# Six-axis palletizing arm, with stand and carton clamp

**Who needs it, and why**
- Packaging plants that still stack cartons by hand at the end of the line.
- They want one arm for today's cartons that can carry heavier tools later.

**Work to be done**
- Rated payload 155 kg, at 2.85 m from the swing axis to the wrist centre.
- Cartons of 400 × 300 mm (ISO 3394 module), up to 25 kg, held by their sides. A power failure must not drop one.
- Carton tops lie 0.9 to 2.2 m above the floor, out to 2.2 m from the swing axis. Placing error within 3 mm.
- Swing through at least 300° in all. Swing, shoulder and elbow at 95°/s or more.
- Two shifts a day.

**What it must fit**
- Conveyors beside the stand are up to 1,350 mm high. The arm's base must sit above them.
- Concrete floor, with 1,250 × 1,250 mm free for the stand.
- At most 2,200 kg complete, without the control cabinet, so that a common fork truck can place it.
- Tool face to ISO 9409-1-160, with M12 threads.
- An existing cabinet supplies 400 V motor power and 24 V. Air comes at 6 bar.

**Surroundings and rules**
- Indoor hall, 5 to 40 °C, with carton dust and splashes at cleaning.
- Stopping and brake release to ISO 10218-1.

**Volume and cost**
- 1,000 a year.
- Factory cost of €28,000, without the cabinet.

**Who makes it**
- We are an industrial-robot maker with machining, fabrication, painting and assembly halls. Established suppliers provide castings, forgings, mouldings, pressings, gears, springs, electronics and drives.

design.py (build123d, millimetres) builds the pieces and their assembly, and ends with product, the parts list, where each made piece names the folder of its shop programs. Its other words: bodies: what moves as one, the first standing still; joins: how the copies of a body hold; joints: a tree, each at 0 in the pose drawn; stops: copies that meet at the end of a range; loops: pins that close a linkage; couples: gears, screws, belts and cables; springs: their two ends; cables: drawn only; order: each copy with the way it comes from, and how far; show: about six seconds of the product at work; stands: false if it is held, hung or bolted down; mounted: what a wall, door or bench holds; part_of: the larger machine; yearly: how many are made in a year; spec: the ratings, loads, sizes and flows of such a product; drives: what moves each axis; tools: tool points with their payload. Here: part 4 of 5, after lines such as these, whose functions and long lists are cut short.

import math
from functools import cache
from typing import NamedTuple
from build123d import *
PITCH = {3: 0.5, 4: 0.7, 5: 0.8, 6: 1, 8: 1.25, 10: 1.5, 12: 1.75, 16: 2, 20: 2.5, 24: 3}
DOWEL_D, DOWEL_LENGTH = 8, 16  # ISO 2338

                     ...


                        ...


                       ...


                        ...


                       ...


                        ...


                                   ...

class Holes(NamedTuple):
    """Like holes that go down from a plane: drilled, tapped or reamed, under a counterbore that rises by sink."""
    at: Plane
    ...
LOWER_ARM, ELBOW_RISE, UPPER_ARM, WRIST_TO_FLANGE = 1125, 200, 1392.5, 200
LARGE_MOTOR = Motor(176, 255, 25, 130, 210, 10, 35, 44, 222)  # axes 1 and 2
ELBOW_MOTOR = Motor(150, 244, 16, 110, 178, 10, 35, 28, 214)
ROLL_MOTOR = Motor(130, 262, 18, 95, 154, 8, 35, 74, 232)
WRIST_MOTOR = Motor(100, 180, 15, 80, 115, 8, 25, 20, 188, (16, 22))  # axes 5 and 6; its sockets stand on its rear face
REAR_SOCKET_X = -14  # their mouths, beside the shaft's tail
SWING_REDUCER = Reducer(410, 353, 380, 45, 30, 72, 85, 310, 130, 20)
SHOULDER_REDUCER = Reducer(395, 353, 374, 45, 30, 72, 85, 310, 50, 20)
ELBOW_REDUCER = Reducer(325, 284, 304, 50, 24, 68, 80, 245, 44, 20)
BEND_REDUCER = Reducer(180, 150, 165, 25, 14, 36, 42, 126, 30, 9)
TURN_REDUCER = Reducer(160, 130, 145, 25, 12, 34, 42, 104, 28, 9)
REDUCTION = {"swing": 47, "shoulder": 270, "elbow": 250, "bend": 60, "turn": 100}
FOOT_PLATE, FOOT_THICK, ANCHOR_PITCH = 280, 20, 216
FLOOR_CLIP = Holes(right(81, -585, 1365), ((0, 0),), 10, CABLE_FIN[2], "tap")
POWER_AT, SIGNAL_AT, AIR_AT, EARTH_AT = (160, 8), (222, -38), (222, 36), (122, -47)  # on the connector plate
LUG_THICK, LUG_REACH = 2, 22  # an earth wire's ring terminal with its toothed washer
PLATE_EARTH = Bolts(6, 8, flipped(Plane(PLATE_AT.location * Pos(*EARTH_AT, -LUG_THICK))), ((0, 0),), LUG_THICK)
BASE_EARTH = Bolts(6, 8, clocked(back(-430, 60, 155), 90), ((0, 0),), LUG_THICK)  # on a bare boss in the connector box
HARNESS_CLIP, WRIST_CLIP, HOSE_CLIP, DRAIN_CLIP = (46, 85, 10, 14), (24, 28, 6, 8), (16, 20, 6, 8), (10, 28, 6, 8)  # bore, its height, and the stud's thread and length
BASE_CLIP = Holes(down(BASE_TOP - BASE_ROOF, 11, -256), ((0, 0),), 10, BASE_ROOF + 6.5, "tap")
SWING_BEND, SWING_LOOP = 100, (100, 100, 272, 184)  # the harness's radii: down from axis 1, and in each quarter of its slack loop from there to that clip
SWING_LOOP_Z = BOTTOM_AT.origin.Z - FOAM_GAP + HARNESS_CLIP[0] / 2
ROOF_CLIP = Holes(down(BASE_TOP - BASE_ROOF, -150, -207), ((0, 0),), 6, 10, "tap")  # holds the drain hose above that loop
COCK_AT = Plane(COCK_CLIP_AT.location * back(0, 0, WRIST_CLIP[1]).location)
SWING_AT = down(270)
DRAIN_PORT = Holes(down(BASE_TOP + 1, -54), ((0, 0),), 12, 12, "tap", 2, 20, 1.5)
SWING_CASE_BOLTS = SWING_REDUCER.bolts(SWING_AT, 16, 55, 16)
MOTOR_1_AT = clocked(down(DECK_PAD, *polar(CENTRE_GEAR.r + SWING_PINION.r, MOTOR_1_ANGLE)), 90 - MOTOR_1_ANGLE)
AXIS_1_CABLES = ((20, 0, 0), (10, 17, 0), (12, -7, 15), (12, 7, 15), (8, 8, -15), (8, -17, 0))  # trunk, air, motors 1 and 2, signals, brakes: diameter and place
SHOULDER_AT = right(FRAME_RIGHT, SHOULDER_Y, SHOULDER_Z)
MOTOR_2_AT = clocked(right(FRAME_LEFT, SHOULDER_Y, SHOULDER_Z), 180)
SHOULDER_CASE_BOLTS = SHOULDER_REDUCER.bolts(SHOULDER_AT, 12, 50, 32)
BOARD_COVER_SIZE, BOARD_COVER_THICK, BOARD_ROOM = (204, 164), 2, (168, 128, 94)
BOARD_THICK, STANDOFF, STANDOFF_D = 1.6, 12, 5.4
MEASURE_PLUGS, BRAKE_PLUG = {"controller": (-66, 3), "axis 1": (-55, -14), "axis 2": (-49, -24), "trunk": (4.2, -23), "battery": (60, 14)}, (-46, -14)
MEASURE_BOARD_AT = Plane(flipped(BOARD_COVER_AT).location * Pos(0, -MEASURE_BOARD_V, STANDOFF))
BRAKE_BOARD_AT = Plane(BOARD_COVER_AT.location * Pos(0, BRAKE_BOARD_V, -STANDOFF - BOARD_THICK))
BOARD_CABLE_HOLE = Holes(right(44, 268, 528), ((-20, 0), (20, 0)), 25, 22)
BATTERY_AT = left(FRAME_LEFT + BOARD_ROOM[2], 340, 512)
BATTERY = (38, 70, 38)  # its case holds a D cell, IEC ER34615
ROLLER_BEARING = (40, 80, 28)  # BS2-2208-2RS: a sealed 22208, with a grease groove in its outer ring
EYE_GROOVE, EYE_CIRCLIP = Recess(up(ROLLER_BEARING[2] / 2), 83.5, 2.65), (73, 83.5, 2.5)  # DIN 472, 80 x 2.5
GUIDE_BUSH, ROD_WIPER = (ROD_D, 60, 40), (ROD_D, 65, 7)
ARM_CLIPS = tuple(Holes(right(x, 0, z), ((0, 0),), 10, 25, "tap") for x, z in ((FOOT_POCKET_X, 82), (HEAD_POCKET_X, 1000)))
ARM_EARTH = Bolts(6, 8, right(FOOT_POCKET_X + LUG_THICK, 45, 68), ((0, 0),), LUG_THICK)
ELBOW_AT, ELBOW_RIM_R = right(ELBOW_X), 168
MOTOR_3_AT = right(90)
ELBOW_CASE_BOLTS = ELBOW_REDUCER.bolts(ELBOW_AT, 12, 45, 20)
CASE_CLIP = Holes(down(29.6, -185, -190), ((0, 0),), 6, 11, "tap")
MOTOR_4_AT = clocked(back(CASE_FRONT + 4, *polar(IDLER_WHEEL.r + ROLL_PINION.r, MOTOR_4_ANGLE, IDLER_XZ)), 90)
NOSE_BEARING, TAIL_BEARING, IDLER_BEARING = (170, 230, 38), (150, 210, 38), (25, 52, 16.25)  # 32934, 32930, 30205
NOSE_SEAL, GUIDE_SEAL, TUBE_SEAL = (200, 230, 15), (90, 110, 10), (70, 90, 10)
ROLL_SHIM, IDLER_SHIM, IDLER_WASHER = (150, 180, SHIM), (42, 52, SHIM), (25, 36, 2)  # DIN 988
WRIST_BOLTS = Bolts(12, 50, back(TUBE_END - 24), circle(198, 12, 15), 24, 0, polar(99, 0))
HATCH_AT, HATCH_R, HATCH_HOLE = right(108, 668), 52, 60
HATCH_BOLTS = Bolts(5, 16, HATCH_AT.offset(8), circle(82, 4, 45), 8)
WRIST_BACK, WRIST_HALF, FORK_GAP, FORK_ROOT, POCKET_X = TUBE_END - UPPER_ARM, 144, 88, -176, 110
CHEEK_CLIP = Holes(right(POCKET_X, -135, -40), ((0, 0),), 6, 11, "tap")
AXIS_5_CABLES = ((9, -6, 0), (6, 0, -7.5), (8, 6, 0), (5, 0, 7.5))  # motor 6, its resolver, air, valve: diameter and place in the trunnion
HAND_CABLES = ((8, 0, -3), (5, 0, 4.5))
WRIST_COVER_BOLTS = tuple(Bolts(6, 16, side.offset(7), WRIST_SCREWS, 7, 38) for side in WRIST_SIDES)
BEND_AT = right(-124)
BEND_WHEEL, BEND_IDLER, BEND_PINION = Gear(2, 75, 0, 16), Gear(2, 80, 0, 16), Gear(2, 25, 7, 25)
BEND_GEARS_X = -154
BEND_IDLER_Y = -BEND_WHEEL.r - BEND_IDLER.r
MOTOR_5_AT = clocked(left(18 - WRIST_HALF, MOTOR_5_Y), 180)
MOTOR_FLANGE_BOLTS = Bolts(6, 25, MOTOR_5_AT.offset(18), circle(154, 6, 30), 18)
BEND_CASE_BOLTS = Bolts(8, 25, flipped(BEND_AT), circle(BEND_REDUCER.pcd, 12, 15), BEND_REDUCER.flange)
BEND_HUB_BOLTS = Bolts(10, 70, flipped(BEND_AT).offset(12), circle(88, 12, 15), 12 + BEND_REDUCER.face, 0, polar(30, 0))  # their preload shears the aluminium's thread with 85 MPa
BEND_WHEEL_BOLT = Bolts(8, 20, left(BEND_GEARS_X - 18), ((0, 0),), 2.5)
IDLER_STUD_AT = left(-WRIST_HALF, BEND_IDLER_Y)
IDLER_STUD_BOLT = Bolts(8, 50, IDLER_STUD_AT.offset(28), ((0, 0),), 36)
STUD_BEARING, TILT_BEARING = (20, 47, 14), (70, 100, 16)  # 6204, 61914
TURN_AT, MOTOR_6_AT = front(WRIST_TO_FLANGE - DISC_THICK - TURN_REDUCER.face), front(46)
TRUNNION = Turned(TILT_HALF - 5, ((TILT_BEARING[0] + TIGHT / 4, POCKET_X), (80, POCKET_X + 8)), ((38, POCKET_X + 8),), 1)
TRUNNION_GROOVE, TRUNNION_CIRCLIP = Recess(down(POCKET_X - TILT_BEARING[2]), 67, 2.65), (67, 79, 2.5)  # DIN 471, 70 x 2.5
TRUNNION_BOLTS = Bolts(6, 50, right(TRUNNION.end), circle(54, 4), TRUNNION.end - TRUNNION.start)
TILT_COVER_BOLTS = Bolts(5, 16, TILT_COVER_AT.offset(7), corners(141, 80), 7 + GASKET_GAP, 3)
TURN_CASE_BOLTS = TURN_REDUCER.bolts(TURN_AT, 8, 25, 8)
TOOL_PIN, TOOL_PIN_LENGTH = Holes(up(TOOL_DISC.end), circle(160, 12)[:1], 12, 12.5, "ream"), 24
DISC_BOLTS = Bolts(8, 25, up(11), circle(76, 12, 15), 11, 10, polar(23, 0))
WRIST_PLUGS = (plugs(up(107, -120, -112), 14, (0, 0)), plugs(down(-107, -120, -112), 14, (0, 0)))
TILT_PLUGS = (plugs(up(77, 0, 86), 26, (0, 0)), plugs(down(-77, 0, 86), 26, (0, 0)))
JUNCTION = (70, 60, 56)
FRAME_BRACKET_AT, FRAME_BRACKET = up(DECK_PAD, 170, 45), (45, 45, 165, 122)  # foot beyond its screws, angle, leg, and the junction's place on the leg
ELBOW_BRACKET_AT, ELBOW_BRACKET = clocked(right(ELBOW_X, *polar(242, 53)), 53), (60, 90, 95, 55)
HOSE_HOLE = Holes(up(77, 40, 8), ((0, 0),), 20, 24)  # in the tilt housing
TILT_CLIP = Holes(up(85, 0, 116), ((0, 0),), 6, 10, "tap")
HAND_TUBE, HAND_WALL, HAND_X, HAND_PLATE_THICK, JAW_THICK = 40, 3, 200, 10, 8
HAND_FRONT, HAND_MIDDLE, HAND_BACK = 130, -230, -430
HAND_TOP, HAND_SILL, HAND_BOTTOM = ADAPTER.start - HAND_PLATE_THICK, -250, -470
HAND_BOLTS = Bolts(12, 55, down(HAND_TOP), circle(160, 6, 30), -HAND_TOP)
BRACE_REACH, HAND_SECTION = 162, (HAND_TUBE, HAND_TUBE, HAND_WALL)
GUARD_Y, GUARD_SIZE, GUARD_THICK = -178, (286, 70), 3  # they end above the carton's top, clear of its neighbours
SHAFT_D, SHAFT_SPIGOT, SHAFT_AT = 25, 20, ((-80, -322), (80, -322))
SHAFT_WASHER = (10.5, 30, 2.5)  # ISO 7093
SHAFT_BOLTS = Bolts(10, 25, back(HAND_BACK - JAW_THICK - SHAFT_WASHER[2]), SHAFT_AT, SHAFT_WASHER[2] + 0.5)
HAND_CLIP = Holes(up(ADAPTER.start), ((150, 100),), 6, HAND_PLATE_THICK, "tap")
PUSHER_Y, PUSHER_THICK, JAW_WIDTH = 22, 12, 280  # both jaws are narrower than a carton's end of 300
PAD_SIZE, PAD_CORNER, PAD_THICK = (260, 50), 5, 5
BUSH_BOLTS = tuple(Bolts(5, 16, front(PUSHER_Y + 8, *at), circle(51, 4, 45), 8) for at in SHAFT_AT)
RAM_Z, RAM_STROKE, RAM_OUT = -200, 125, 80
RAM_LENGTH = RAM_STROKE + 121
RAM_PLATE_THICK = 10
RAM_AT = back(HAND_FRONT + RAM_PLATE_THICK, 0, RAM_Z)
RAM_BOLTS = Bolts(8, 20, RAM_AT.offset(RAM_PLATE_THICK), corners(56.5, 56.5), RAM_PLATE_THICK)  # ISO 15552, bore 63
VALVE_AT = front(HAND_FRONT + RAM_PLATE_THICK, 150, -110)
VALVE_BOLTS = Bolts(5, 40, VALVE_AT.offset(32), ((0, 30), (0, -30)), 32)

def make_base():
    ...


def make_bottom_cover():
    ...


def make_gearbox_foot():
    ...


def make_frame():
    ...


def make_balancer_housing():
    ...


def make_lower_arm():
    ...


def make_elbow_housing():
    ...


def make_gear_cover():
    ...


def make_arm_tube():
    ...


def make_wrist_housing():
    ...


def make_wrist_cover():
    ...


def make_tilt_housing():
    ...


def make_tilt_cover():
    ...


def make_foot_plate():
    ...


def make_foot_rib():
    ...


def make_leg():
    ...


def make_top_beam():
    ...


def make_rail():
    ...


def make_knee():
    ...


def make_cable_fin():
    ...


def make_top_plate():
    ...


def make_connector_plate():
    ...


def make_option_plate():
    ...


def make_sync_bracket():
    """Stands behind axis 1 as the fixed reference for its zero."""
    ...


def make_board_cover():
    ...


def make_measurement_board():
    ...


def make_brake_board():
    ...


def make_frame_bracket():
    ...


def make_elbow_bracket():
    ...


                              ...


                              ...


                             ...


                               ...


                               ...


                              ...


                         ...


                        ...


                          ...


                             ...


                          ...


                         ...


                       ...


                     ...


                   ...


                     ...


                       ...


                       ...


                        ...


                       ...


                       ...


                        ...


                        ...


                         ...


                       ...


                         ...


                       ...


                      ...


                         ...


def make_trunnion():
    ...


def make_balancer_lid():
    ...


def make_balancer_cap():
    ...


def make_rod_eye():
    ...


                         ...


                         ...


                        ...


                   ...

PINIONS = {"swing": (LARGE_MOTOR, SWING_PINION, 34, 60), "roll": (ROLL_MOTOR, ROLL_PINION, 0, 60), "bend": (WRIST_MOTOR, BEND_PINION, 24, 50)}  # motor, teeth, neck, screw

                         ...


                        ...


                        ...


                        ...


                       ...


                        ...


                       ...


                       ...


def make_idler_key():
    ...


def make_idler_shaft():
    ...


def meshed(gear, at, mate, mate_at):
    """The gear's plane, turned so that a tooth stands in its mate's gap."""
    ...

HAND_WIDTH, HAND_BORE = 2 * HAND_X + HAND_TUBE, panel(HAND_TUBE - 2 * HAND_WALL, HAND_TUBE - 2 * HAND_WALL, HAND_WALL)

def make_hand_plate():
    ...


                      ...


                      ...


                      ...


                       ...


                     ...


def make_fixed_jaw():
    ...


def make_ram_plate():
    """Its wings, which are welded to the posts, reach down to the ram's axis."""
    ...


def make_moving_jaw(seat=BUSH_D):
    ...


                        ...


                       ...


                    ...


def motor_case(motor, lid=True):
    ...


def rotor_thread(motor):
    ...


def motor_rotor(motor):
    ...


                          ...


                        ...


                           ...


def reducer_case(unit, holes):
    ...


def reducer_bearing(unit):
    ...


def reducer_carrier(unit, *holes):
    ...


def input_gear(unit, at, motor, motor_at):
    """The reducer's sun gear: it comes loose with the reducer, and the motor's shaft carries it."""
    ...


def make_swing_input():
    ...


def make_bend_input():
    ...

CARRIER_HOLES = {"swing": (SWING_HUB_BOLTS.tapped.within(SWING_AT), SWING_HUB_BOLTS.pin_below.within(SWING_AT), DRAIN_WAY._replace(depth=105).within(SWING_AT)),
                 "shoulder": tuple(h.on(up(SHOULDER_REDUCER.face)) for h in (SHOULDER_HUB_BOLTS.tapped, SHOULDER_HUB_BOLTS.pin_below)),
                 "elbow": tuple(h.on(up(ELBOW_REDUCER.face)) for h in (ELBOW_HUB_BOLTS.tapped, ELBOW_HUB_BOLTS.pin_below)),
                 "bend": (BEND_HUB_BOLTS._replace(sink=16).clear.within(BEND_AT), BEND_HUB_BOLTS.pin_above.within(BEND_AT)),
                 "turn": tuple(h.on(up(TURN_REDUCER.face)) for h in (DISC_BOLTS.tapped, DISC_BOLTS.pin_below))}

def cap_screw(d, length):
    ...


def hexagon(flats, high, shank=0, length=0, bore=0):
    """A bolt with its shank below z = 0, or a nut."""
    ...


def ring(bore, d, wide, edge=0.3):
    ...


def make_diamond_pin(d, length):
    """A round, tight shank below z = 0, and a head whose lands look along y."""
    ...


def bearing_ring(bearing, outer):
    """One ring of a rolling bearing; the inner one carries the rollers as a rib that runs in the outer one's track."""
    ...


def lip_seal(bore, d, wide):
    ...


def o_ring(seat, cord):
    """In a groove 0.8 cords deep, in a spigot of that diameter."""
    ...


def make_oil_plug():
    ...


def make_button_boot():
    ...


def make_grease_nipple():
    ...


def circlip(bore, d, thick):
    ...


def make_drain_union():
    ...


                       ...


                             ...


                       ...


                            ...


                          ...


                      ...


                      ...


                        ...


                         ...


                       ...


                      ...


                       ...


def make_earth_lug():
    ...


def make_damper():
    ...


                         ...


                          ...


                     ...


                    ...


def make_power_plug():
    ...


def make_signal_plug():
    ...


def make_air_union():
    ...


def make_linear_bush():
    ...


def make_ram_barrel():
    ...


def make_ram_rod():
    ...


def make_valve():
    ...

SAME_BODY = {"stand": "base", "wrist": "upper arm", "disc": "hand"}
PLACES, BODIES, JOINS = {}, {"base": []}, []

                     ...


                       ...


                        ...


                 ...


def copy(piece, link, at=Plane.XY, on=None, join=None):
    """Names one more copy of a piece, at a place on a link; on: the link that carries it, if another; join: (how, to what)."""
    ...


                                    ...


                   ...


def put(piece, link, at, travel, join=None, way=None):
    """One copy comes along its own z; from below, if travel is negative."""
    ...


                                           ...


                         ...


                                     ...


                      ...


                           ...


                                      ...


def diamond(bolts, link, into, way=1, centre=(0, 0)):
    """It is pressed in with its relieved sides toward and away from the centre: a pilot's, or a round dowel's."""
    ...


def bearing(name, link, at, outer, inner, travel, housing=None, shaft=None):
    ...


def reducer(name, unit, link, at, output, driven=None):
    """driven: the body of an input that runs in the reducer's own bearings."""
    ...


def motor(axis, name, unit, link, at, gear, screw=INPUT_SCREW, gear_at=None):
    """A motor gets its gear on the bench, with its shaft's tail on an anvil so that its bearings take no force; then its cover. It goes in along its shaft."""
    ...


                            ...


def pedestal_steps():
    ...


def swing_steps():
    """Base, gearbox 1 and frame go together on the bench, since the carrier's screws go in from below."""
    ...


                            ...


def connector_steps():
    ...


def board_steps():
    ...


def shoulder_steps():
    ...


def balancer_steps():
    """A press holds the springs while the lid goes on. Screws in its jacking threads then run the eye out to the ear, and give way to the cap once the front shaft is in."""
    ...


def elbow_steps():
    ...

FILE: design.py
def wrist_steps():
    wheel_at = left(BEND_GEARS_X)
    idler_at = meshed(BEND_IDLER, left(BEND_GEARS_X, BEND_IDLER_Y), BEND_WHEEL, wheel_at)
    pinion_at = meshed(BEND_PINION, MOTOR_5_AT.offset(WRIST_MOTOR.reach), BEND_IDLER, idler_at)
    tilt = [first(copy("Tilt housing", "tilt")), *oil_plugs(TILT_PLUGS, "tilt"), *group("gearbox 6", reducer("Turn", TURN_REDUCER, "tilt", TURN_AT, "disc"), "tilt", (0, 1, 0), 100), screws(TURN_CASE_BOLTS, "tilt"),
            *motor(6, "Wrist", WRIST_MOTOR, "tilt", MOTOR_6_AT, "Turn reducer input"), *cover("Tilt", "tilt", TILT_COVER_BOLTS, 90),
            put("Hose seal", "tilt", HOSE_HOLE.at, 25, ("press", "Tilt housing-1")), put("Hose clip", "tilt", TILT_CLIP.at, 20)]
    gearbox = reducer("Bend", BEND_REDUCER, "wrist", BEND_AT, "tilt", "bend wheel")
    PLACES["Turn reducer carrier"], PLACES["Bend reducer carrier"] = [where("disc", up(-TURN_REDUCER.face))], [where("tilt", BEND_AT)]
    drive = [first(copy("Motor flange", "wrist", MOTOR_5_AT)), *motor(5, "Wrist", WRIST_MOTOR, "wrist", MOTOR_5_AT, "Bend pinion", PINIONS["bend"][-1], pinion_at)]
    idler = [first(copy("Bend idler", "bend idler", idler_at)), bearing("Stud bearing", "wrist", idler_at.offset(2), "bend idler", "wrist", 30, "Bend idler-1")]
    trunnion = [first(copy("Trunnion", "tilt", right(0))), bearing("Tilt bearing", "wrist", right(POCKET_X - TILT_BEARING[2]), "wrist", "tilt", -40, shaft="Trunnion-1"),
                put("Trunnion circlip", "tilt", right(0).location * TRUNNION_GROOVE.at.location, 20, ("snap", "Trunnion-1"))]
    wrist = [first(copy("Wrist housing", "wrist")), *oil_plugs(WRIST_PLUGS, "wrist"), *group("tilt", tilt, "wrist", (0, 1, 0), 280), diamond(BEND_HUB_BOLTS, "tilt", "Tilt housing"),
             *group("gearbox 5", gearbox, "wrist", (-1, 0, 0), 80), screws(BEND_CASE_BOLTS, "wrist"), screws(BEND_HUB_BOLTS, "tilt"),
             *group("trunnion", trunnion, "wrist", (1, 0, 0), 80), screws(TRUNNION_BOLTS, "tilt"),
             *group("drive 5", drive, "wrist", (-1, 0, 0), 220), screws(MOTOR_FLANGE_BOLTS, "wrist"),
             put("Bend wheel", "bend wheel", wheel_at, 30), put("Wide washer", "bend wheel", BEND_WHEEL_BOLT.at.offset(-2), 10), screws(BEND_WHEEL_BOLT, "bend wheel"),
             put("Idler stud", "wrist", IDLER_STUD_AT, 40), *group("bend idler", idler, "wrist", (-1, 0, 0), 30), put("Wide washer", "wrist", IDLER_STUD_BOLT.at.offset(-2), 10), screws(IDLER_STUD_BOLT, "wrist")]
    wrist += [put("Trunnion seal", "tilt", right(TRUNNION.end), 50, ("press", "Trunnion-1")), put("Wrist clip", "wrist", clocked(CHEEK_CLIP.at, 90), 50), *(s for bolts in WRIST_COVER_BOLTS for s in cover("Wrist", "wrist", bolts, 50))]
    return [dowel(WRIST_BOLTS, "upper arm", "Arm tube", -1), *group("wrist", wrist, "wrist", (0, 1, 0), 30), *singly(screws(WRIST_BOLTS, "upper arm")), put("Tube hatch", "upper arm", HATCH_AT, 20), screws(HATCH_BOLTS, "upper arm"),
            diamond(DISC_BOLTS, "disc", "Turn reducer carrier"), put("Tool disc", "disc", Plane.XY, 20), screws(DISC_BOLTS, "disc")]

def hand_steps():
    along_y, half, below = Rot(0, 0, 90), HAND_TUBE / 2, (0, 0, -1)
    frame = [first(copy("Hand plate", "hand", up(HAND_TOP)))]
    for way in (1, -1):
        x, out = way * HAND_X, (way, 0, 0)
        frame.append(put("Hand rail", "hand", Pos(x, (HAND_FRONT + HAND_MIDDLE) / 2, HAND_TOP - half) * along_y, 50, ("weld", "Hand plate-1"), below))
        frame.append(put("Rail cap", "hand", front(HAND_MIDDLE, x, HAND_TOP - half), -20, ("weld", last("Hand rail"))))
        posts = [copy("Hand post", "hand", Pos(x, y, (HAND_TOP - HAND_TUBE + HAND_SILL) / 2) * Rot(0, 90, 0), join=("weld", last("Hand rail"))) for y in (HAND_FRONT - half, HAND_MIDDLE + half)]
        frame += [step(posts, "hand", below, 50), put("Hand sill", "hand", Pos(x, (HAND_FRONT + HAND_BACK) / 2, HAND_SILL - half) * along_y, 50, ("weld", *posts), below)]
        frame.append(put("Hand brace", "hand", clocked(right(x, HAND_MIDDLE - BRACE_REACH / 2, HAND_SILL + BRACE_REACH / 2), 45), 60, ("weld", posts[1], last("Hand sill")), out))
    sills = ("Hand sill-1", "Hand sill-2")
    frame += [put("Hand rail", "hand", Pos(0, HAND_BACK + half, HAND_SILL - half), 50, ("weld", *sills), below), put("Fixed jaw", "hand", back(HAND_BACK), 30, ("weld", *sills, "Hand rail-3")),
              put("Ram plate", "hand", back(HAND_FRONT + RAM_PLATE_THICK), -30, ("weld", "Hand post-1", "Hand post-3"))]
    frame += [put("Side guard", "hand", side(way * HAND_WIDTH / 2, GUARD_Y, HAND_SILL - 12 - GUARD_SIZE[1] / 2), 20, ("weld", sill)) for side, way, sill in zip((right, left), (1, -1), sills)]
    pad_z = HAND_BOTTOM + 6 + PAD_SIZE[1] / 2
    jaw = [first(copy("Moving jaw", "jaw", back(PUSHER_Y))), put("Jaw pad", "jaw", back(PUSHER_Y - PUSHER_THICK, 0, pad_z), 20, ("glue", "Moving jaw-1"))]
    for bolts in BUSH_BOLTS:
        jaw += [put("Linear bush", "jaw", bolts.face, 120), screws(bolts, "jaw")]
    hand = [*group("hand frame", frame, "hand", below, 30), screws(HAND_BOLTS, "hand"), put("Jaw pad", "hand", front(HAND_BACK, 0, pad_z), 20, ("glue", "Fixed jaw-1")),
            step([copy("Ram barrel", "hand", RAM_AT), copy("Ram rod", "jaw", RAM_AT)], "hand", (0, 1, 0), 170), screws(RAM_BOLTS, "hand"),
            {"group": "jaw", "steps": jaw}, {"put": ["@jaw"], "path": [heading("hand", (0, -40, 0)), heading("hand", (0, 0, -360))]},
            *(put("Guide shaft", "hand", front(HAND_BACK, *at), 600) for at in SHAFT_AT), *(put("Shaft washer", "hand", seat, 10) for seat in SHAFT_BOLTS.clear.seats(-SHAFT_WASHER[2])), screws(SHAFT_BOLTS, "hand"),
            put("Thin nut M16", "jaw", back(PUSHER_Y - PUSHER_THICK, 0, RAM_Z), 30), put("Hose clip", "hand", HAND_CLIP.seats()[0], 20),
            put("Valve", "hand", VALVE_AT, 20), screws(VALVE_BOLTS, "hand"), *(put("Tube plug", "hand", back(HAND_FRONT, way * HAND_X, HAND_SILL - half), -20, ("press", sill)) for way, sill in zip((1, -1), sills))]
    return [put("Tool pin", "disc", TOOL_PIN.seats()[0], 30, ("press", "Tool disc-1")), put("Hand adapter", "hand", Plane.XY, -30), *hand]


ORDER = [*pedestal_steps(), *swing_steps(), *connector_steps(), *board_steps(), *shoulder_steps(), *balancer_steps(), *elbow_steps(), *wrist_steps(), *hand_steps()]


def copies(name, piece):
    return [place * piece for place in PLACES[name]]


if __name__ == "__main__":
    assembly = Compound(children=[
        *copies("Foot plate", make_foot_plate()),  # Foot plate
        *copies("Leg", make_leg()),  # Leg
        *copies("Foot rib", make_foot_rib()),  # Foot rib
        *copies("Rail", make_rail()),  # Rail
        *copies("Top beam", make_top_beam()),  # Top beam
        *copies("Knee", make_knee()),  # Knee
        *copies("Cable fin", make_cable_fin()),  # Cable fin
        *copies("Top plate", make_top_plate()),  # Top plate
        *copies("Guide sleeve", make_guide_sleeve()),  # Guide sleeve
        *copies("Centre gear", make_centre_gear()),  # Centre gear
        *copies("Frame", make_frame()),  # Frame
        *copies("Stop pin", make_stop_pin()),  # Stop pin
        *copies("Base", make_base()),  # Base
        *copies("Gearbox foot", make_gearbox_foot()),  # Gearbox foot
        *copies("Sync bracket", make_sync_bracket()),  # Sync bracket
        *copies("Cable tube", make_cable_tube()),  # Cable tube
        *copies("Bottom gasket", make_bottom_gasket()),  # Bottom gasket
        *copies("Bottom cover", make_bottom_cover()),  # Bottom cover
        *copies("Large motor gasket", make_large_motor_gasket()),  # Large motor gasket
        *copies("Large motor cover", make_large_motor_cover()),  # Large motor cover
        *copies("Swing pinion", make_swing_pinion()),  # Swing pinion
        *copies("Connector plate", make_connector_plate()),  # Connector plate
        *copies("Option plate", make_option_plate()),  # Option plate
        *copies("Option gasket", make_option_gasket()),  # Option gasket
        *copies("Connector gasket", make_connector_gasket()),  # Connector gasket
        *copies("Board gasket", make_board_gasket()),  # Board gasket
        *copies("Board cover", make_board_cover()),  # Board cover
        *copies("Measurement board", make_measurement_board()),  # Measurement board
        *copies("Brake board", make_brake_board()),  # Brake board
        *copies("Lower arm", make_lower_arm()),  # Lower arm
        *copies("Frame bracket", make_frame_bracket()),  # Frame bracket
        *copies("Guide tube", make_guide_tube()),  # Guide tube
        *copies("Pull rod", make_pull_rod()),  # Pull rod
        *copies("Piston", make_piston()),  # Piston
        *copies("Rod eye", make_rod_eye()),  # Rod eye
        *copies("Eye spacer", make_eye_spacer()),  # Eye spacer
        *copies("Balancer housing", make_balancer_housing()),  # Balancer housing
        *copies("Outer spring", make_outer_spring()),  # Outer spring
        *copies("Inner spring", make_inner_spring()),  # Inner spring
        *copies("Core spring", make_core_spring()),  # Core spring
        *copies("Balancer lid", make_balancer_lid()),  # Balancer lid
        *copies("Balancer cap", make_balancer_cap()),  # Balancer cap
        *copies("Rear shaft", make_rear_shaft()),  # Rear shaft
        *copies("Keeper", make_keeper()),  # Keeper
        *copies("Front shaft", make_front_shaft()),  # Front shaft
        *copies("Elbow housing", make_elbow_housing()),  # Elbow housing
        *copies("Elbow motor gasket", make_elbow_motor_gasket()),  # Elbow motor gasket
        *copies("Elbow motor cover", make_elbow_motor_cover()),  # Elbow motor cover
        *copies("Roll shaft", make_roll_shaft()),  # Roll shaft
        *copies("Roll wheel", make_roll_wheel()),  # Roll wheel
        *copies("Roll motor gasket", make_roll_motor_gasket()),  # Roll motor gasket
        *copies("Roll motor cover", make_roll_motor_cover()),  # Roll motor cover
        *copies("Roll pinion", make_roll_pinion()),  # Roll pinion
        *copies("Idler shaft", make_idler_shaft()),  # Idler shaft
        *copies("Idler wheel", make_idler_wheel()),  # Idler wheel
        *copies("Gear cover", make_gear_cover()),  # Gear cover
        *copies("Seal sleeve", make_seal_sleeve()),  # Seal sleeve
        *copies("Cable guide", make_cable_guide()),  # Cable guide
        *copies("Elbow bracket", make_elbow_bracket()),  # Elbow bracket
        *copies("Arm tube", make_arm_tube()),  # Arm tube
        *copies("Tilt housing", make_tilt_housing()),  # Tilt housing
        *copies("Tilt gasket", make_tilt_gasket()),  # Tilt gasket
        *copies("Tilt cover", make_tilt_cover()),  # Tilt cover
        *copies("Motor flange", make_motor_flange()),  # Motor flange
        *copies("Bend pinion", make_bend_pinion()),  # Bend pinion
        *copies("Bend idler", make_bend_idler()),  # Bend idler
        *copies("Wrist housing", make_wrist_housing()),  # Wrist housing
        *copies("Trunnion", make_trunnion()),  # Trunnion
        *copies("Bend wheel", make_bend_wheel()),  # Bend wheel
        *copies("Idler stud", make_idler_stud()),  # Idler stud
        *copies("Wrist gasket", make_wrist_gasket()),  # Wrist gasket
        *copies("Wrist cover", make_wrist_cover()),  # Wrist cover
        *copies("Tube hatch", make_tube_hatch()),  # Tube hatch
        *copies("Tool disc", make_tool_disc()),  # Tool disc
        *copies("Hand plate", make_hand_plate()),  # Hand plate
        *copies("Hand rail", make_hand_rail()),  # Hand rail
        *copies("Rail cap", make_rail_cap()),  # Rail cap
        *copies("Hand post", make_hand_post()),  # Hand post
        *copies("Hand sill", make_hand_sill()),  # Hand sill
        *copies("Hand brace", make_hand_brace()),  # Hand brace
        *copies("Fixed jaw", make_fixed_jaw()),  # Fixed jaw
        *copies("Ram plate", make_ram_plate()),  # Ram plate
        *copies("Side guard", make_side_guard()),  # Side guard
        *copies("Moving jaw", make_moving_jaw()),  # Moving jaw
        *copies("Jaw pad", make_jaw_pad()),  # Jaw pad
        *copies("Guide shaft", make_guide_shaft()),  # Guide shaft
        *copies("Hand adapter", make_hand_adapter()),  # Hand adapter
        *copies("Anchor bolt", hexagon(30, 12.5, 20, FOOT_THICK)),  # Anchor bolt
        *copies("Swing reducer case", reducer_case(SWING_REDUCER, SWING_CASE_BOLTS.clear.within(SWING_AT))),  # Swing reducer case
        *copies("Swing reducer carrier", reducer_carrier(SWING_REDUCER, *CARRIER_HOLES["swing"])),  # Swing reducer carrier
        *copies("Swing reducer input", make_swing_input()),  # Swing reducer input
        *copies("Swing reducer bearing", reducer_bearing(SWING_REDUCER)),  # Swing reducer bearing
        *copies("Swing reducer O-ring", o_ring(SWING_REDUCER.pilot, 3)),  # Swing reducer O-ring
        *copies("Oil plug", make_oil_plug()),  # Oil plug
        *copies("Harness clip", make_harness_clip()),  # Harness clip
        *copies("Drain clip", make_drain_clip()),  # Drain clip
        *copies("Dowel", ring(0, DOWEL_D, DOWEL_LENGTH, 0.8)),  # Dowel
        *copies("Diamond pin", make_diamond_pin(DOWEL_D, DOWEL_LENGTH)),  # Diamond pin
        *copies("Tube seal", lip_seal(*TUBE_SEAL)),  # Tube seal
        *copies("Face O-ring", make_face_o_ring()),  # Face O-ring
        *copies("Base washer", ring(25, 44, 4)),  # Base washer
        *copies("Base bolt", hexagon(36, 15, 24, 100)),  # Base bolt
        *copies("Large motor stator", motor_case(LARGE_MOTOR)),  # Large motor stator
        *copies("Large motor brake", motor_brake(LARGE_MOTOR)),  # Large motor brake
        *copies("Large motor resolver", motor_resolver(LARGE_MOTOR)),  # Large motor resolver
        *copies("Large motor bearing", motor_bearing(LARGE_MOTOR)),  # Large motor bearing
        *copies("Large motor rotor", motor_rotor(LARGE_MOTOR)),  # Large motor rotor
        *copies("Large motor O-ring", o_ring(LARGE_MOTOR.pilot, 2)),  # Large motor O-ring
        *copies("Power socket", make_power_socket()),  # Power socket
        *copies("Signal socket", make_signal_socket()),  # Signal socket
        *copies("Air union", make_air_union()),  # Air union
        *copies("Thin nut M16", hexagon(24, 8, bore=16)),  # Thin nut M16
        *copies("Earth lug", make_earth_lug()),  # Earth lug
        *copies("Power plug", make_power_plug()),  # Power plug
        *copies("Signal plug", make_signal_plug()),  # Signal plug
        *copies("Standoff", ring(3, STANDOFF_D, STANDOFF + BOARD_COVER_THICK)),  # Standoff
        *copies("Button boot", make_button_boot()),  # Button boot
        *copies("Board cable seal", make_board_cable_seal()),  # Board cable seal
        *copies("Trunk seal", make_trunk_seal()),  # Trunk seal
        *copies("Deck cable seal", make_deck_cable_seal()),  # Deck cable seal
        *copies("Drain union", make_drain_union()),  # Drain union
        *copies("Drain cock", make_drain_cock()),  # Drain cock
        *copies("Battery", make_battery()),  # Battery
        *copies("Shoulder reducer case", reducer_case(SHOULDER_REDUCER, SHOULDER_CASE_BOLTS.clear.within(SHOULDER_AT))),  # Shoulder reducer case
        *copies("Shoulder reducer carrier", reducer_carrier(SHOULDER_REDUCER, *CARRIER_HOLES["shoulder"])),  # Shoulder reducer carrier
        *copies("Shoulder reducer input", input_gear(SHOULDER_REDUCER, SHOULDER_AT, LARGE_MOTOR, MOTOR_2_AT)),  # Shoulder reducer input
        *copies("Shoulder reducer bearing", reducer_bearing(SHOULDER_REDUCER)),  # Shoulder reducer bearing
        *copies("Shoulder reducer O-ring", o_ring(SHOULDER_REDUCER.pilot, 3)),  # Shoulder reducer O-ring
        *copies("Damper", make_damper()),  # Damper
        *copies("Junction", make_junction()),  # Junction
        *copies("Guide bush", ring(*GUIDE_BUSH, 0.6)),  # Guide bush
        *copies("Rod wiper", lip_seal(*ROD_WIPER)),  # Rod wiper
        *copies("Eye circlip", circlip(*EYE_CIRCLIP)),  # Eye circlip
        *copies("Grease nipple", make_grease_nipple()),  # Grease nipple
        *copies("Piston nut", hexagon(36, 24, bore=24)),  # Piston nut
        *copies("Roller bearing outer ring", bearing_ring(ROLLER_BEARING, outer=True)),  # Roller bearing outer ring
        *copies("Roller bearing inner ring", bearing_ring(ROLLER_BEARING, outer=False)),  # Roller bearing inner ring
        *copies("Elbow reducer case", reducer_case(ELBOW_REDUCER, ELBOW_CASE_BOLTS.clear.within(ELBOW_AT))),  # Elbow reducer case
        *copies("Elbow reducer carrier", reducer_carrier(ELBOW_REDUCER, *CARRIER_HOLES["elbow"])),  # Elbow reducer carrier
        *copies("Elbow reducer input", input_gear(ELBOW_REDUCER, ELBOW_AT, ELBOW_MOTOR, MOTOR_3_AT)),  # Elbow reducer input
        *copies("Elbow reducer bearing", reducer_bearing(ELBOW_REDUCER)),  # Elbow reducer bearing
        *copies("Elbow reducer O-ring", o_ring(ELBOW_REDUCER.pilot, 3)),  # Elbow reducer O-ring
        *copies("Elbow motor stator", motor_case(ELBOW_MOTOR)),  # Elbow motor stator
        *copies("Elbow motor brake", motor_brake(ELBOW_MOTOR)),  # Elbow motor brake
        *copies("Elbow motor resolver", motor_resolver(ELBOW_MOTOR)),  # Elbow motor resolver
        *copies("Elbow motor bearing", motor_bearing(ELBOW_MOTOR)),  # Elbow motor bearing
        *copies("Elbow motor rotor", motor_rotor(ELBOW_MOTOR)),  # Elbow motor rotor
        *copies("Elbow motor O-ring", o_ring(ELBOW_MOTOR.pilot, 2)),  # Elbow motor O-ring
        *copies("Nose bearing outer ring", bearing_ring(NOSE_BEARING, outer=True)),  # Nose bearing outer ring
        *copies("Nose bearing inner ring", bearing_ring(NOSE_BEARING, outer=False)),  # Nose bearing inner ring
        *copies("Nose seal", lip_seal(*NOSE_SEAL)),  # Nose seal
        *copies("Tail bearing outer ring", bearing_ring(TAIL_BEARING, outer=True)),  # Tail bearing outer ring
        *copies("Tail bearing inner ring", bearing_ring(TAIL_BEARING, outer=False)),  # Tail bearing inner ring
        *copies("Idler bearing outer ring", bearing_ring(IDLER_BEARING, outer=True)),  # Idler bearing outer ring
        *copies("Idler bearing inner ring", bearing_ring(IDLER_BEARING, outer=False)),  # Idler bearing inner ring
        *copies("Guide seal", lip_seal(*GUIDE_SEAL)),  # Guide seal
        *copies("Roll shim", ring(*ROLL_SHIM, 0)),  # Roll shim
        *copies("Roll motor stator", motor_case(ROLL_MOTOR)),  # Roll motor stator
        *copies("Roll motor brake", motor_brake(ROLL_MOTOR)),  # Roll motor brake
        *copies("Roll motor resolver", motor_resolver(ROLL_MOTOR)),  # Roll motor resolver
        *copies("Roll motor bearing", motor_bearing(ROLL_MOTOR)),  # Roll motor bearing
        *copies("Roll motor rotor", motor_rotor(ROLL_MOTOR)),  # Roll motor rotor
        *copies("Roll motor O-ring", o_ring(ROLL_MOTOR.pilot, 2)),  # Roll motor O-ring
        *copies("Idler key", make_idler_key()),  # Idler key
        *copies("Idler shim", ring(*IDLER_SHIM, 0)),  # Idler shim
        *copies("Idler washer", ring(*IDLER_WASHER, 0)),  # Idler washer
        *copies("Wrist clip", make_wrist_clip()),  # Wrist clip
        *copies("Turn reducer case", reducer_case(TURN_REDUCER, TURN_CASE_BOLTS.clear.within(TURN_AT))),  # Turn reducer case
        *copies("Turn reducer carrier", reducer_carrier(TURN_REDUCER, *CARRIER_HOLES["turn"])),  # Turn reducer carrier
        *copies("Turn reducer input", input_gear(TURN_REDUCER, TURN_AT, WRIST_MOTOR, MOTOR_6_AT)),  # Turn reducer input
        *copies("Turn reducer bearing", reducer_bearing(TURN_REDUCER)),  # Turn reducer bearing
        *copies("Turn reducer O-ring", o_ring(TURN_REDUCER.pilot, 3)),  # Turn reducer O-ring
        *copies("Wrist motor stator", motor_case(WRIST_MOTOR, False)),  # Wrist motor stator
        *copies("Wrist motor brake", motor_brake(WRIST_MOTOR)),  # Wrist motor brake
        *copies("Wrist motor resolver", motor_resolver(WRIST_MOTOR)),  # Wrist motor resolver
        *copies("Wrist motor bearing", motor_bearing(WRIST_MOTOR)),  # Wrist motor bearing
        *copies("Wrist motor rotor", motor_rotor(WRIST_MOTOR)),  # Wrist motor rotor
        *copies("Wrist motor O-ring", o_ring(WRIST_MOTOR.pilot, 2)),  # Wrist motor O-ring
        *copies("Bend reducer case", reducer_case(BEND_REDUCER, BEND_CASE_BOLTS.clear.within(BEND_AT))),  # Bend reducer case
        *copies("Bend reducer carrier", reducer_carrier(BEND_REDUCER, *CARRIER_HOLES["bend"])),  # Bend reducer carrier
        *copies("Bend reducer input", make_bend_input()),  # Bend reducer input
        *copies("Bend reducer bearing", reducer_bearing(BEND_REDUCER)),  # Bend reducer bearing
        *copies("Bend reducer O-ring", o_ring(BEND_REDUCER.pilot, 3)),  # Bend reducer O-ring
        *copies("Stud bearing outer ring", bearing_ring(STUD_BEARING, outer=True)),  # Stud bearing outer ring
        *copies("Stud bearing inner ring", bearing_ring(STUD_BEARING, outer=False)),  # Stud bearing inner ring
        *copies("Tilt bearing outer ring", bearing_ring(TILT_BEARING, outer=True)),  # Tilt bearing outer ring
        *copies("Tilt bearing inner ring", bearing_ring(TILT_BEARING, outer=False)),  # Tilt bearing inner ring
        *copies("Wide washer", ring(8.4, 24, 2)),  # Wide washer
        *copies("Trunnion circlip", circlip(*TRUNNION_CIRCLIP)),  # Trunnion circlip
        *copies("Trunnion seal", make_trunnion_seal()),  # Trunnion seal
        *copies("Hose seal", make_hose_seal()),  # Hose seal
        *copies("Hose clip", make_hose_clip()),  # Hose clip
        *copies("Shaft washer", ring(*SHAFT_WASHER)),  # Shaft washer
        *copies("Linear bush", make_linear_bush()),  # Linear bush
        *copies("Ram barrel", make_ram_barrel()),  # Ram barrel
        *copies("Ram rod", make_ram_rod()),  # Ram rod
        *copies("Valve", make_valve()),  # Valve
        *copies("Tube plug", make_tube_plug()),  # Tube plug
        *copies("Tool pin", make_diamond_pin(TOOL_PIN.d, TOOL_PIN_LENGTH)),  # Tool pin
        *copies("Screw M3x8", cap_screw(3, 8)),  # Screw M3x8
        *copies("Screw M4x10", cap_screw(4, 10)),  # Screw M4x10
        *copies("Screw M5x10", cap_screw(5, 10)),  # Screw M5x10
        *copies("Screw M5x12", cap_screw(5, 12)),  # Screw M5x12
        *copies("Screw M5x16", cap_screw(5, 16)),  # Screw M5x16
        *copies("Screw M5x20", cap_screw(5, 20)),  # Screw M5x20
        *copies("Screw M5x40", cap_screw(5, 40)),  # Screw M5x40
        *copies("Screw M6x8", cap_screw(6, 8)),  # Screw M6x8
        *copies("Screw M6x10", cap_screw(6, 10)),  # Screw M6x10
        *copies("Screw M6x16", cap_screw(6, 16)),  # Screw M6x16
        *copies("Screw M6x25", cap_screw(6, 25)),  # Screw M6x25
        *copies("Screw M6x50", cap_screw(6, 50)),  # Screw M6x50
        *copies("Screw M6x60", cap_screw(6, 60)),  # Screw M6x60
        *copies("Screw M6x90", cap_screw(6, 90)),  # Screw M6x90
        *copies("Screw M8x16", cap_screw(8, 16)),  # Screw M8x16
        *copies("Screw M8x20", cap_screw(8, 20)),  # Screw M8x20
        *copies("Screw M8x25", cap_screw(8, 25)),  # Screw M8x25
        *copies("Screw M8x30", cap_screw(8, 30)),  # Screw M8x30
        *copies("Screw M8x50", cap_screw(8, 50)),  # Screw M8x50
        *copies("Screw M8x100", cap_screw(8, 100)),  # Screw M8x100
        *copies("Screw M10x25", cap_screw(10, 25)),  # Screw M10x25
        *copies("Screw M10x30", cap_screw(10, 30)),  # Screw M10x30
        *copies("Screw M10x40", cap_screw(10, 40)),  # Screw M10x40
        *copies("Screw M10x70", cap_screw(10, 70)),  # Screw M10x70
        *copies("Screw M10x90", cap_screw(10, 90)),  # Screw M10x90
        *copies("Screw M12x35", cap_screw(12, 35)),  # Screw M12x35
        *copies("Screw M12x45", cap_screw(12, 45)),  # Screw M12x45
        *copies("Screw M12x50", cap_screw(12, 50)),  # Screw M12x50
        *copies("Screw M12x55", cap_screw(12, 55)),  # Screw M12x55
        *copies("Screw M12x70", cap_screw(12, 70)),  # Screw M12x70
        *copies("Screw M16x30", cap_screw(16, 30)),  # Screw M16x30
        *copies("Screw M16x50", cap_screw(16, 50)),  # Screw M16x50
        *copies("Screw M16x55", cap_screw(16, 55)),  # Screw M16x55
        *copies("Screw M16x60", cap_screw(16, 60)),  # Screw M16x60
        *copies("Screw M16x70", cap_screw(16, 70)),  # Screw M16x70
    ])


# ---------------------------------------------------------------- Harness
X, Y, Z = (1, 0, 0), (0, 1, 0), (0, 0, 1)
PALE, EARTH = "#d8d8d2 plastic", "#9ab520 plastic"
TORSION_CABLE, TORSION_HOSE = (f"torsion-rated PUR robot {kind}, 360 degrees a metre each way, bends of 5 diameters" for kind in ("cable", "air hose"))


def lane(route, a=0, b=0):
    """A cable's points beside the middle of a route, whose stations are (link, place, direction, side)."""
    out = []
    for link, place, way, side in route:
        way = Vector(way).normalized()
        side = (Vector(side) - way * way.dot(Vector(side))).normalized()
        out.append([SAME_BODY.get(link, link), point(link, *(Vector(place) + side * a + way.cross(side) * b)), heading(link, way)])
    return out


def port(link, at, place, way, side=Y):
    """A station given in the coordinates of a part that stands on that plane."""
    return [(link, at.from_local_coords(place), *(at.from_local_coords(v) - at.origin for v in (way, side)))]


def motor_port(link, at, unit): return port(link, at, (REAR_SOCKET_X if unit is WRIST_MOTOR else unit.square / 2 + 14, 0, -unit.socket), (-1, 0, 0))
def plate_port(at, lift, way): return port("base", on_plate(*at), (0, 0, lift), (0, 0, way), X)
def board_port(plug, way): return port("frame", MEASURE_BOARD_AT, (*MEASURE_PLUGS[plug], BOARD_THICK), (0, 0, way))
def lug_port(link, bolts): return port(link, bolts.face, (0, -LUG_REACH, 3.5), Y, X)
def clipped(link, hole, size, way, side): return [(link, hole.seats(size[1])[0].position, way, side)]
def cable(d, *lanes, finish="black rubber", **more): return {"d": d, "finish": finish, **more, "through": [p for points in lanes for p in points]}
def backward(route): return [(link, place, -Vector(way), side) for link, place, way, side in route[::-1]]


def swing_loop():
    """From the base's clip the harness lies slack on the bottom cover, three quarters of the way round axis 1, and bends up into the cable tube."""
    loop, start = [], (SWING_BEND, 0)
    for k, r in enumerate(SWING_LOOP):
        centre = polar(r, 90 * k + 90, start)
        loop += [("base", (*polar(r, a, centre), SWING_LOOP_Z), (*polar(1, a - 90), 0), (*polar(-1, a), 0)) for a in (90 * k - 90, 90 * k - 45)]
        start = polar(r, 90 * k, centre)
    bend = back(0, SWING_BEND, SWING_LOOP_Z + SWING_BEND)
    return loop[::-1] + [station for a in (225, 180) for station in port("base", bend, polar(SWING_BEND, a), polar(1, a - 90), (0, 0, -1))]


FRAME_JUNCTION, ELBOW_JUNCTION = junction_at(FRAME_BRACKET_AT, FRAME_BRACKET), junction_at(ELBOW_BRACKET_AT, ELBOW_BRACKET)
DOWN_THE_STAND = [*clipped("stand", FLOOR_CLIP, HARNESS_CLIP, (0, 0, -1), X), ("stand", (205, -565, 860), (.15, .1, -1), X), ("stand", (280, -440, 595), (.15, 1, -.45), X),
                  ("stand", (440, -250, 562), (1, .25, 0), (0, -1, 0)), ("stand", (590, -215, 380), (.1, 0, -1), (0, -1, 0)), ("stand", (600, -200, 150), (0, .2, -1), (1, -1, 0)), ("stand", (600, -40, 13), Y, X), ("stand", (600, 200, 13), Y, X)]
# Nothing holds the harness between the base's clip and the deck's seal: its loop winds, unwinds and shares the twist as axis 1 swings
# A loose, greased braided sleeve keeps it from chafing there, and is not drawn
THROUGH_AXIS_1 = [("base", (135, -380, 66), (0, 1, -.2), X), ("base", (99, -292, 52), (-1, 1, -.1), (1, 1, 0)), *clipped("base", BASE_CLIP, HARNESS_CLIP, (-1, 0, 0), Y), *swing_loop(),
                  ("frame", (0, 0, 380), Z, Y), ("frame", (0, 0, 402), Z, Y)]
OVER_THE_DECK = [("frame", (68, 6, 466), (1, .2, 0), Y), ("frame", (195, 40, 454), (1, .1, 0), Y), *port("frame", FRAME_JUNCTION, (-JUNCTION[0] / 2, 0, 28), X)]
INTO_THE_ARM = [*port("frame", FRAME_JUNCTION, (0, JUNCTION[1] / 2, 32), Y, (-1, 0, 0)), ("frame", (305, 225, 570), (.05, .7, .7), (-1, 1, -1))]
UP_THE_ARM = [*INTO_THE_ARM, ("lower arm", (268, 4, -40), (-.25, 0, 1), Y), *clipped("lower arm", ARM_CLIPS[0], HARNESS_CLIP, Z, Y), ("lower arm", (325, 0, 600), (.18, 0, 1), Y), *clipped("lower arm", ARM_CLIPS[1], HARNESS_CLIP, Z, Y),
              ("lower arm", (438, 55, 1140), (.15, .6, .8), Y), ("elbow housing", (405, 140, 190), (-.6, .35, .7), (0, 1, -.7)), *port("elbow housing", ELBOW_JUNCTION, (JUNCTION[0] / 2, 0, 28), (-1, 0, 0), (0, -1, 0))]
OVER_THE_ELBOW = [*port("elbow housing", ELBOW_JUNCTION, (0, JUNCTION[1] / 2, 28), Y, (-1, 0, 0)), ("elbow housing", (140, 68, 300), (-1, 0, .35), Y), ("elbow housing", (0, 95, 340), (-1, .1, 0), Y)]
BESIDE_THE_BARREL = [("elbow housing", (-146, 110, 205), (-.1, 0, -1), Y)]
INTO_THE_TUBE = [("elbow housing", (-196, 45, 42), (-.1, -1, -.4), (0, 0, -1)), *clipped("elbow housing", CASE_CLIP, WRIST_CLIP, (0, -1, 0), (0, 0, -1)), ("elbow housing", (-178, -278, 24), (.25, -.75, .6), (0, -1, -1)),
                 ("elbow housing", (-132, -307, 78), (.72, -.1, .68), (0, -1, 0)), ("elbow housing", (-52, -320, 150), (.74, 0, .67), (0, -1, 0)), ("elbow housing", (-14, -268, 186), Y, (1, 0, .7)),
                 ("elbow housing", (0, -100, ELBOW_RISE), Y, (1, 0, .7)), ("wrist", (0, WRIST_BACK, 0), Y, X)]
ROUND_MOTOR_5 = [("wrist", (90, -330, 0), (.8, .6, 0), X), ("wrist", (138, -225, -12), (0, 1, -.3), X)]
SLACK_LOOP = [("wrist", (138 + 7 * k, *polar(72, 90 * k - 90)), (0.06, *polar(1, 90 * k)), X) for k in range(4)]  # a turn that winds, unwinds and shares the twist as axis 5 bends
INTO_THE_TRUNNION = [("wrist", (x, *polar(r, angle)), (rise, *polar(1, way)), X) for x, r, angle, way, rise in ((169, 70, 231, 340, 0.1), (171, 49, 258, 40, -0.1), (155, 14, 286, 100, -0.75))]  # its end sweeps in under the cover
THROUGH_AXIS_5 = [*clipped("wrist", CHEEK_CLIP, WRIST_CLIP, Y, X), *SLACK_LOOP, *INTO_THE_TRUNNION, *(("tilt", (x, 0, 0), (-1, 0, 0), (0, -1, 0)) for x in (TRUNNION.end + 8, TRUNNION.start))]
TO_MOTOR_6 = [("tilt", (59, -19, -19), (-.3, -1, -1), (0, -1, 1)), ("tilt", (42, -48, -42), (-.15, -1, -.15), (1, 0, 1)), ("tilt", (42, -118, -42), (0, -1, 0), (1, 0, 1)), ("tilt", (27, -142, -18), (-.7, 0, .7), (1, 0, 1))]
OUT_OF_THE_TILT = [("tilt", (58, 12, 17), (-.4, .1, 1), Y), *(("tilt", HOSE_HOLE.at.offset(z).origin, Z, Y) for z in (-20, 5)), ("tilt", (14, 62, 110), (-.5, 1, 0), X), *clipped("tilt", TILT_CLIP, HOSE_CLIP, Y, X)]
# 1.3 m of twin spiral hose, which draws out and wraps the tool disc once as axis 6 turns either way
HOSE_COIL = [("hand", (30 + 3.8 * k, *polar(26, 180 + 90 * k, (138, 50))), (0.09, *polar(1, 270 + 90 * k)), X) for k in range(32)]
TO_THE_HAND = [*OUT_OF_THE_TILT, *HOSE_COIL, ("hand", (150, 58, 34), (0, 0, -1), X), *clipped("hand", HAND_CLIP, HOSE_CLIP, Y, X), *port("hand", VALVE_AT, (0, -84, 24), Y, X)]
BOARD_EXITS = [[("frame", (x, BOARD_CABLE_HOLE.at.origin.Y + u, BOARD_CABLE_HOLE.at.origin.Z), X, Y) for x in (26, 44)] for u, _ in BOARD_CABLE_HOLE.points]

# Every lead to the boards has a loop inside the upright, so their cover comes 170 out with all plugs in, and the battery is changed with the 24 V on
LEAD_LOOP = [("frame", place, (0, *polar(1, 180 - 90 * k)), (0, *polar(1, 270 - 90 * k))) for k, place in enumerate(((-18, 190, 512), (-15, 148, 554), (-10, 200, 596), (-4, 248, 556)))]
TRUNK_LOOP = [("frame", (x, y, z), (0, *polar(1, angle)), X) for x, y, z, angle in ((-23, 350, 511, 0), (-20, 390, 471, 270), (-17, 350, 431, 180), (-14, 288, 486, 90))]
BATTERY_LOOP = [("frame", (x, y, z), (0, *polar(1, angle)), X) for x, y, z, angle in ((-28, 356, 534, 0), (-30, 430, 528, 0), (-33, 452, 550, 90), (-36, 430, 572, 180), (-42, 382, 554, 200))]
EARTH_LOOP = [("base", (x, y, 160), (*polar(1, angle), 0), Z) for x, y, angle in ((95, -555, 180), (50, -522, 90), (90, -490, 0), (125, -460, 90))]  # so that the connector plate comes out
EARTH_BOW = [("lower arm", (235, -60, -40), (-1, .5, 1), Y)]  # in the lower pocket: slack for axis 2's whole range
OVER_THE_LOOP = [("base", (-92, 0, 93), (-1, 0, 0), Y), ("base", (ROOF_CLIP.at.origin.X, -65, 98), (0, -1, .08), X), *clipped("base", ROOF_CLIP, DRAIN_CLIP, (0, -1, 0), X)]  # the drain hose
BEHIND_THE_UPRIGHT = [("frame", (82, 205, 530), (0, -1, 0), X), ("frame", (72, 105, 535), (-.2, -1, 0), X)]
TO_THE_LEFT = [("frame", (0, 66, 560), (-1, 0, .4), Z), ("frame", (-130, 100, 625), (-1, 0, .2), Z)]
TRUNK_LANES = ((20, -11.5), (10, 4), (12, 15.5))  # power, air and signals, so that the hose keeps the two screened trunks apart: diameter and place
MOTOR_PORTS = [motor_port(*m) for m in (("frame", MOTOR_1_AT, LARGE_MOTOR), ("frame", MOTOR_2_AT, LARGE_MOTOR), ("elbow housing", MOTOR_3_AT, ELBOW_MOTOR), ("elbow housing", MOTOR_4_AT, ROLL_MOTOR), ("wrist", MOTOR_5_AT, WRIST_MOTOR))]


def harness():
    to_boards = [("frame", (30, 35, 505), (.5, .7, .6), X), *backward(BEHIND_THE_UPRIGHT), *backward(LEAD_LOOP + BOARD_EXITS[0])]
    trunk, air, motor_1, motor_2, controller, brakes = (place for _, *place in AXIS_1_CABLES)
    floor = [cable(22, lane(port("base", on_plate(*POWER_AT), (0, -74, 52), (0, -1, 0), X)), lane(DOWN_THE_STAND, -6), finish="grey rubber"), cable(12, lane(port("base", on_plate(*SIGNAL_AT), (0, -40, 48), (0, -1, 0), X)), lane(DOWN_THE_STAND, 14), finish="grey rubber")]
    base = [cable(20, lane(plate_port(POWER_AT, -24, -1)), lane(THROUGH_AXIS_1 + OVER_THE_DECK, *trunk), bought=TORSION_CABLE),
            cable(10, lane(plate_port(AIR_AT, -24, -1)), lane(THROUGH_AXIS_1 + OVER_THE_DECK, *air), bought=TORSION_HOSE),
            cable(12, lane(plate_port(POWER_AT, -24, -1), -8, -22), lane(THROUGH_AXIS_1, *motor_1), lane([("frame", (-35, 62, 520), (-.4, .6, .8), Y), ("frame", (-140, 116, 596), (-1, -.5, .3), Y)]), lane(MOTOR_PORTS[0], 11), finish=PALE, bought=TORSION_CABLE),
            cable(12, lane(plate_port(POWER_AT, -24, -1), 8, 22), lane(THROUGH_AXIS_1, *motor_2), lane([("frame", (-60, 92, 500), (-.8, .4, .5), Y), ("frame", (-240, 135, 610), (-.6, .2, .8), Y)]), lane(MOTOR_PORTS[1], 11), finish=PALE, bought=TORSION_CABLE),
            cable(8, lane(plate_port(SIGNAL_AT, -22, -1)), lane(THROUGH_AXIS_1, *controller), lane(to_boards, -4.5, 4), lane(board_port("controller", -1)), bought=TORSION_CABLE),
            cable(8, lane(plate_port(POWER_AT, -24, -1), -8, 36), lane(THROUGH_AXIS_1, *brakes), lane(to_boards, 4.5, 4), lane(port("frame", BRAKE_BOARD_AT, (*BRAKE_PLUG, 0), Z)), bought=TORSION_CABLE)]
    signals = [cable(6, lane(board_port("axis 1", 1)), lane(LEAD_LOOP + BOARD_EXITS[0] + BEHIND_THE_UPRIGHT, -4, 5), lane(TO_THE_LEFT, -4), lane(MOTOR_PORTS[0], -11), finish=PALE),
               cable(6, lane(board_port("axis 2", 1)), lane(LEAD_LOOP + BOARD_EXITS[0] + BEHIND_THE_UPRIGHT, 4, 5), lane(TO_THE_LEFT, 4), lane([("frame", (-265, 140, 700), (-.4, .25, .9), Y)]), lane(MOTOR_PORTS[1], -11), finish=PALE),
               cable(12, lane(board_port("trunk", 1) + TRUNK_LOOP + BOARD_EXITS[1] + [("frame", (102, 225, 520), (0, -1, 0), X), ("frame", (125, 100, 485), (.5, -1, -.2), X), ("frame", (200, 48, 476), X, Y)] + port("frame", FRAME_JUNCTION, (-JUNCTION[0] / 2, 0, 47), X))),
               cable(3, lane(port("frame", BATTERY_AT, (0, -24, BATTERY[2]), Z) + BATTERY_LOOP + board_port("battery", -1)))]
    arm = [cable(d, lane(UP_THE_ARM, a)) for d, a in TRUNK_LANES]
    to_motor_3, to_motor_4 = [("elbow housing", (-130, 140, 55), (.1, 0, -1), X)], [("elbow housing", (-190, 86, 280), (-1, 0, -.4), Y)]
    elbow = [cable(d, lane(over, a + side), lane(route, side), lane(MOTOR_PORTS[k], way * side))
             for k, over, route, a, way in ((2, OVER_THE_ELBOW + BESIDE_THE_BARREL, to_motor_3, 19, -2), (3, OVER_THE_ELBOW, to_motor_4, -21, 2)) for d, side in ((11, 4.5), (6, -4.5))]
    down_the_tube = OVER_THE_ELBOW + BESIDE_THE_BARREL + INTO_THE_TUBE
    wrist = [cable(d, lane(down_the_tube, a, b), lane(port("wrist", MOTOR_5_AT, (62, 0, -WRIST_MOTOR.socket), (-1, 0, 0)) + MOTOR_PORTS[4], side)) for d, a, b, side in ((9, -4.6, -3, 11), (6, -7.2, 4.3, -11))]
    axis_5 = {d: lane(THROUGH_AXIS_5, -y, z) for d, y, z in AXIS_5_CABLES}
    wrist += [cable(d, lane(down_the_tube + ROUND_MOTOR_5, a, b), axis_5[d], lane(TO_MOTOR_6, side), lane(motor_port("tilt", MOTOR_6_AT, WRIST_MOTOR), -2 * side)) for d, a, b, side in ((9, 4.6, -3, 4), (6, 7.2, 4.3, -4))]
    wrist += [cable(d, lane(down_the_tube + ROUND_MOTOR_5, 0, b), axis_5[d], lane(TO_THE_HAND, side)) for (d, _, side), b in zip(HAND_CABLES, (4.3, -8.5))]
    hoses = [cable(6, lane(port("hand", VALVE_AT, *outlet) + port("hand", RAM_AT, (52, 0, z), (-1, 0, 0)))) for outlet, z in ((((10, 0, 32), Z, X), 18 - RAM_LENGTH), (((-22, 20, 18), (-1, 0, 0)), -18))]
    hoses.append(cable(10, lane(port("base", DRAIN_PORT.at, (0, 0, 20), Z, X) + OVER_THE_LOOP + port("base", COCK_AT, (0, 0, -30), Z, X)), finish=PALE))
    earths = [cable(4, lane(plate_port(POWER_AT, -24, -1), -12, -38), lane([("base", (132, -578, 122), (-.3, -.3, -1), X)] + lug_port("base", PLATE_EARTH)), finish=EARTH),
              cable(4, lane(plate_port(POWER_AT, -24, -1), -6, -38), lane(EARTH_LOOP + lug_port("base", BASE_EARTH)), finish=EARTH),
              cable(4, lane(INTO_THE_ARM, 0, 13), lane(EARTH_BOW + lug_port("lower arm", ARM_EARTH)), finish=EARTH)]
    return floor + base + signals + arm + elbow + wrist + hoses + earths


# ---------------------------------------------------------------- The product
WHITE, BLACK, DARK = "#e4e4e0 paint", "black paint", "#47423f paint"
PAINTED_OVER = ("M5x12", "M5x16", "M5x20", "M6x10", "M6x16", "M8x25", "M8x30", "M10x25", "M10x30", "M10x40", "M10x90", "M12x35", "M12x45", "M12x50", "M16x30")


def made(material, finish, *names):
    return {name: {"folder": name.lower().replace(" ", "_"), "material": material, "finish": finish} for name in names}


def tapped(*sets):
    return [{"male": False, "d": h.d, "pitch": h.pitch, "from": list(a.position), "to": list(b.position)} for h in sets if isinstance(h, Holes) and h.kind == "tap" for a, b in zip(h.seats(), h.seats(-h.depth))]


def male(d, pitch, z0, z1): return {"male": True, "d": d, "pitch": pitch, "from": [0, 0, z0], "to": [0, 0, z1]}


def bought(name, grams, finish="steel", material="steel", threads=None):
    return {"bought": name, "grams": grams, "finish": finish, "material": material, **({"threads": threads} if threads else {})}


def motor_pieces(name, unit, rating, kg):
    sold = f"AC servo motor 400 V {rating}, with shaft seal, 24 V brake, resolver and thermistor"
    lid = tapped(unit.lid_bolts(Plane.XY).tapped) if unit is not WRIST_MOTOR else None
    return {f"{name} motor stator": bought(sold, 660 * kg, WHITE, threads=lid), f"{name} motor rotor": bought(sold, 260 * kg, threads=tapped(rotor_thread(unit))), f"{name} motor brake": bought(sold, 50 * kg, "blackened steel"),
            f"{name} motor resolver": bought(sold, 12 * kg, "copper"), f"{name} motor bearing": bought(sold, 9 * kg), f"{name} motor O-ring": bought(f"O-ring {unit.pilot - 4} x 2 NBR", 2, "black rubber", "rubber NBR")}


def reducer_pieces(name, unit, rating, kg, input_threads=None, carrier=600):
    sold = f"cycloidal reducer {rating} N m, {REDUCTION[name.lower()]}:1, with main bearings and seal"
    return {f"{name} reducer case": bought(sold, (902 - carrier) * kg, WHITE), f"{name} reducer carrier": bought(sold, carrier * kg, WHITE, threads=tapped(*CARRIER_HOLES[name.lower()])), f"{name} reducer bearing": bought(sold, 42 * kg),
            f"{name} reducer input": bought(sold, 14 * kg, threads=input_threads), f"{name} reducer O-ring": bought(f"O-ring {unit.pilot - 5} x 3 NBR", 6, "black rubber", "rubber NBR")}


def bearing_pieces(name, sold, grams): return {f"{name} {side} ring": bought(sold, grams / 2) for side in ("outer", "inner")}
def clip_piece(bore, height, d, stud, grams): return bought(f"rubber-lined cable clamp {bore} on an M{d} stud with lock nut", grams, "zinc steel", threads=[male(d, PITCH[d], 0, -stud)])
def diamond_piece(d, length, grams): return bought(f"hardened diamond locating pin {d} x {length}, shank p6", grams)
def seal_piece(size, grams): return bought("lip seal {} x {} x {} NBR".format(*size), grams, "black rubber", "rubber NBR")
def cable_seal_piece(cables, grams): return bought("split sealing grommet for cables " + ", ".join(str(d) for d, *_ in cables), grams, "black rubber", "rubber EPDM")
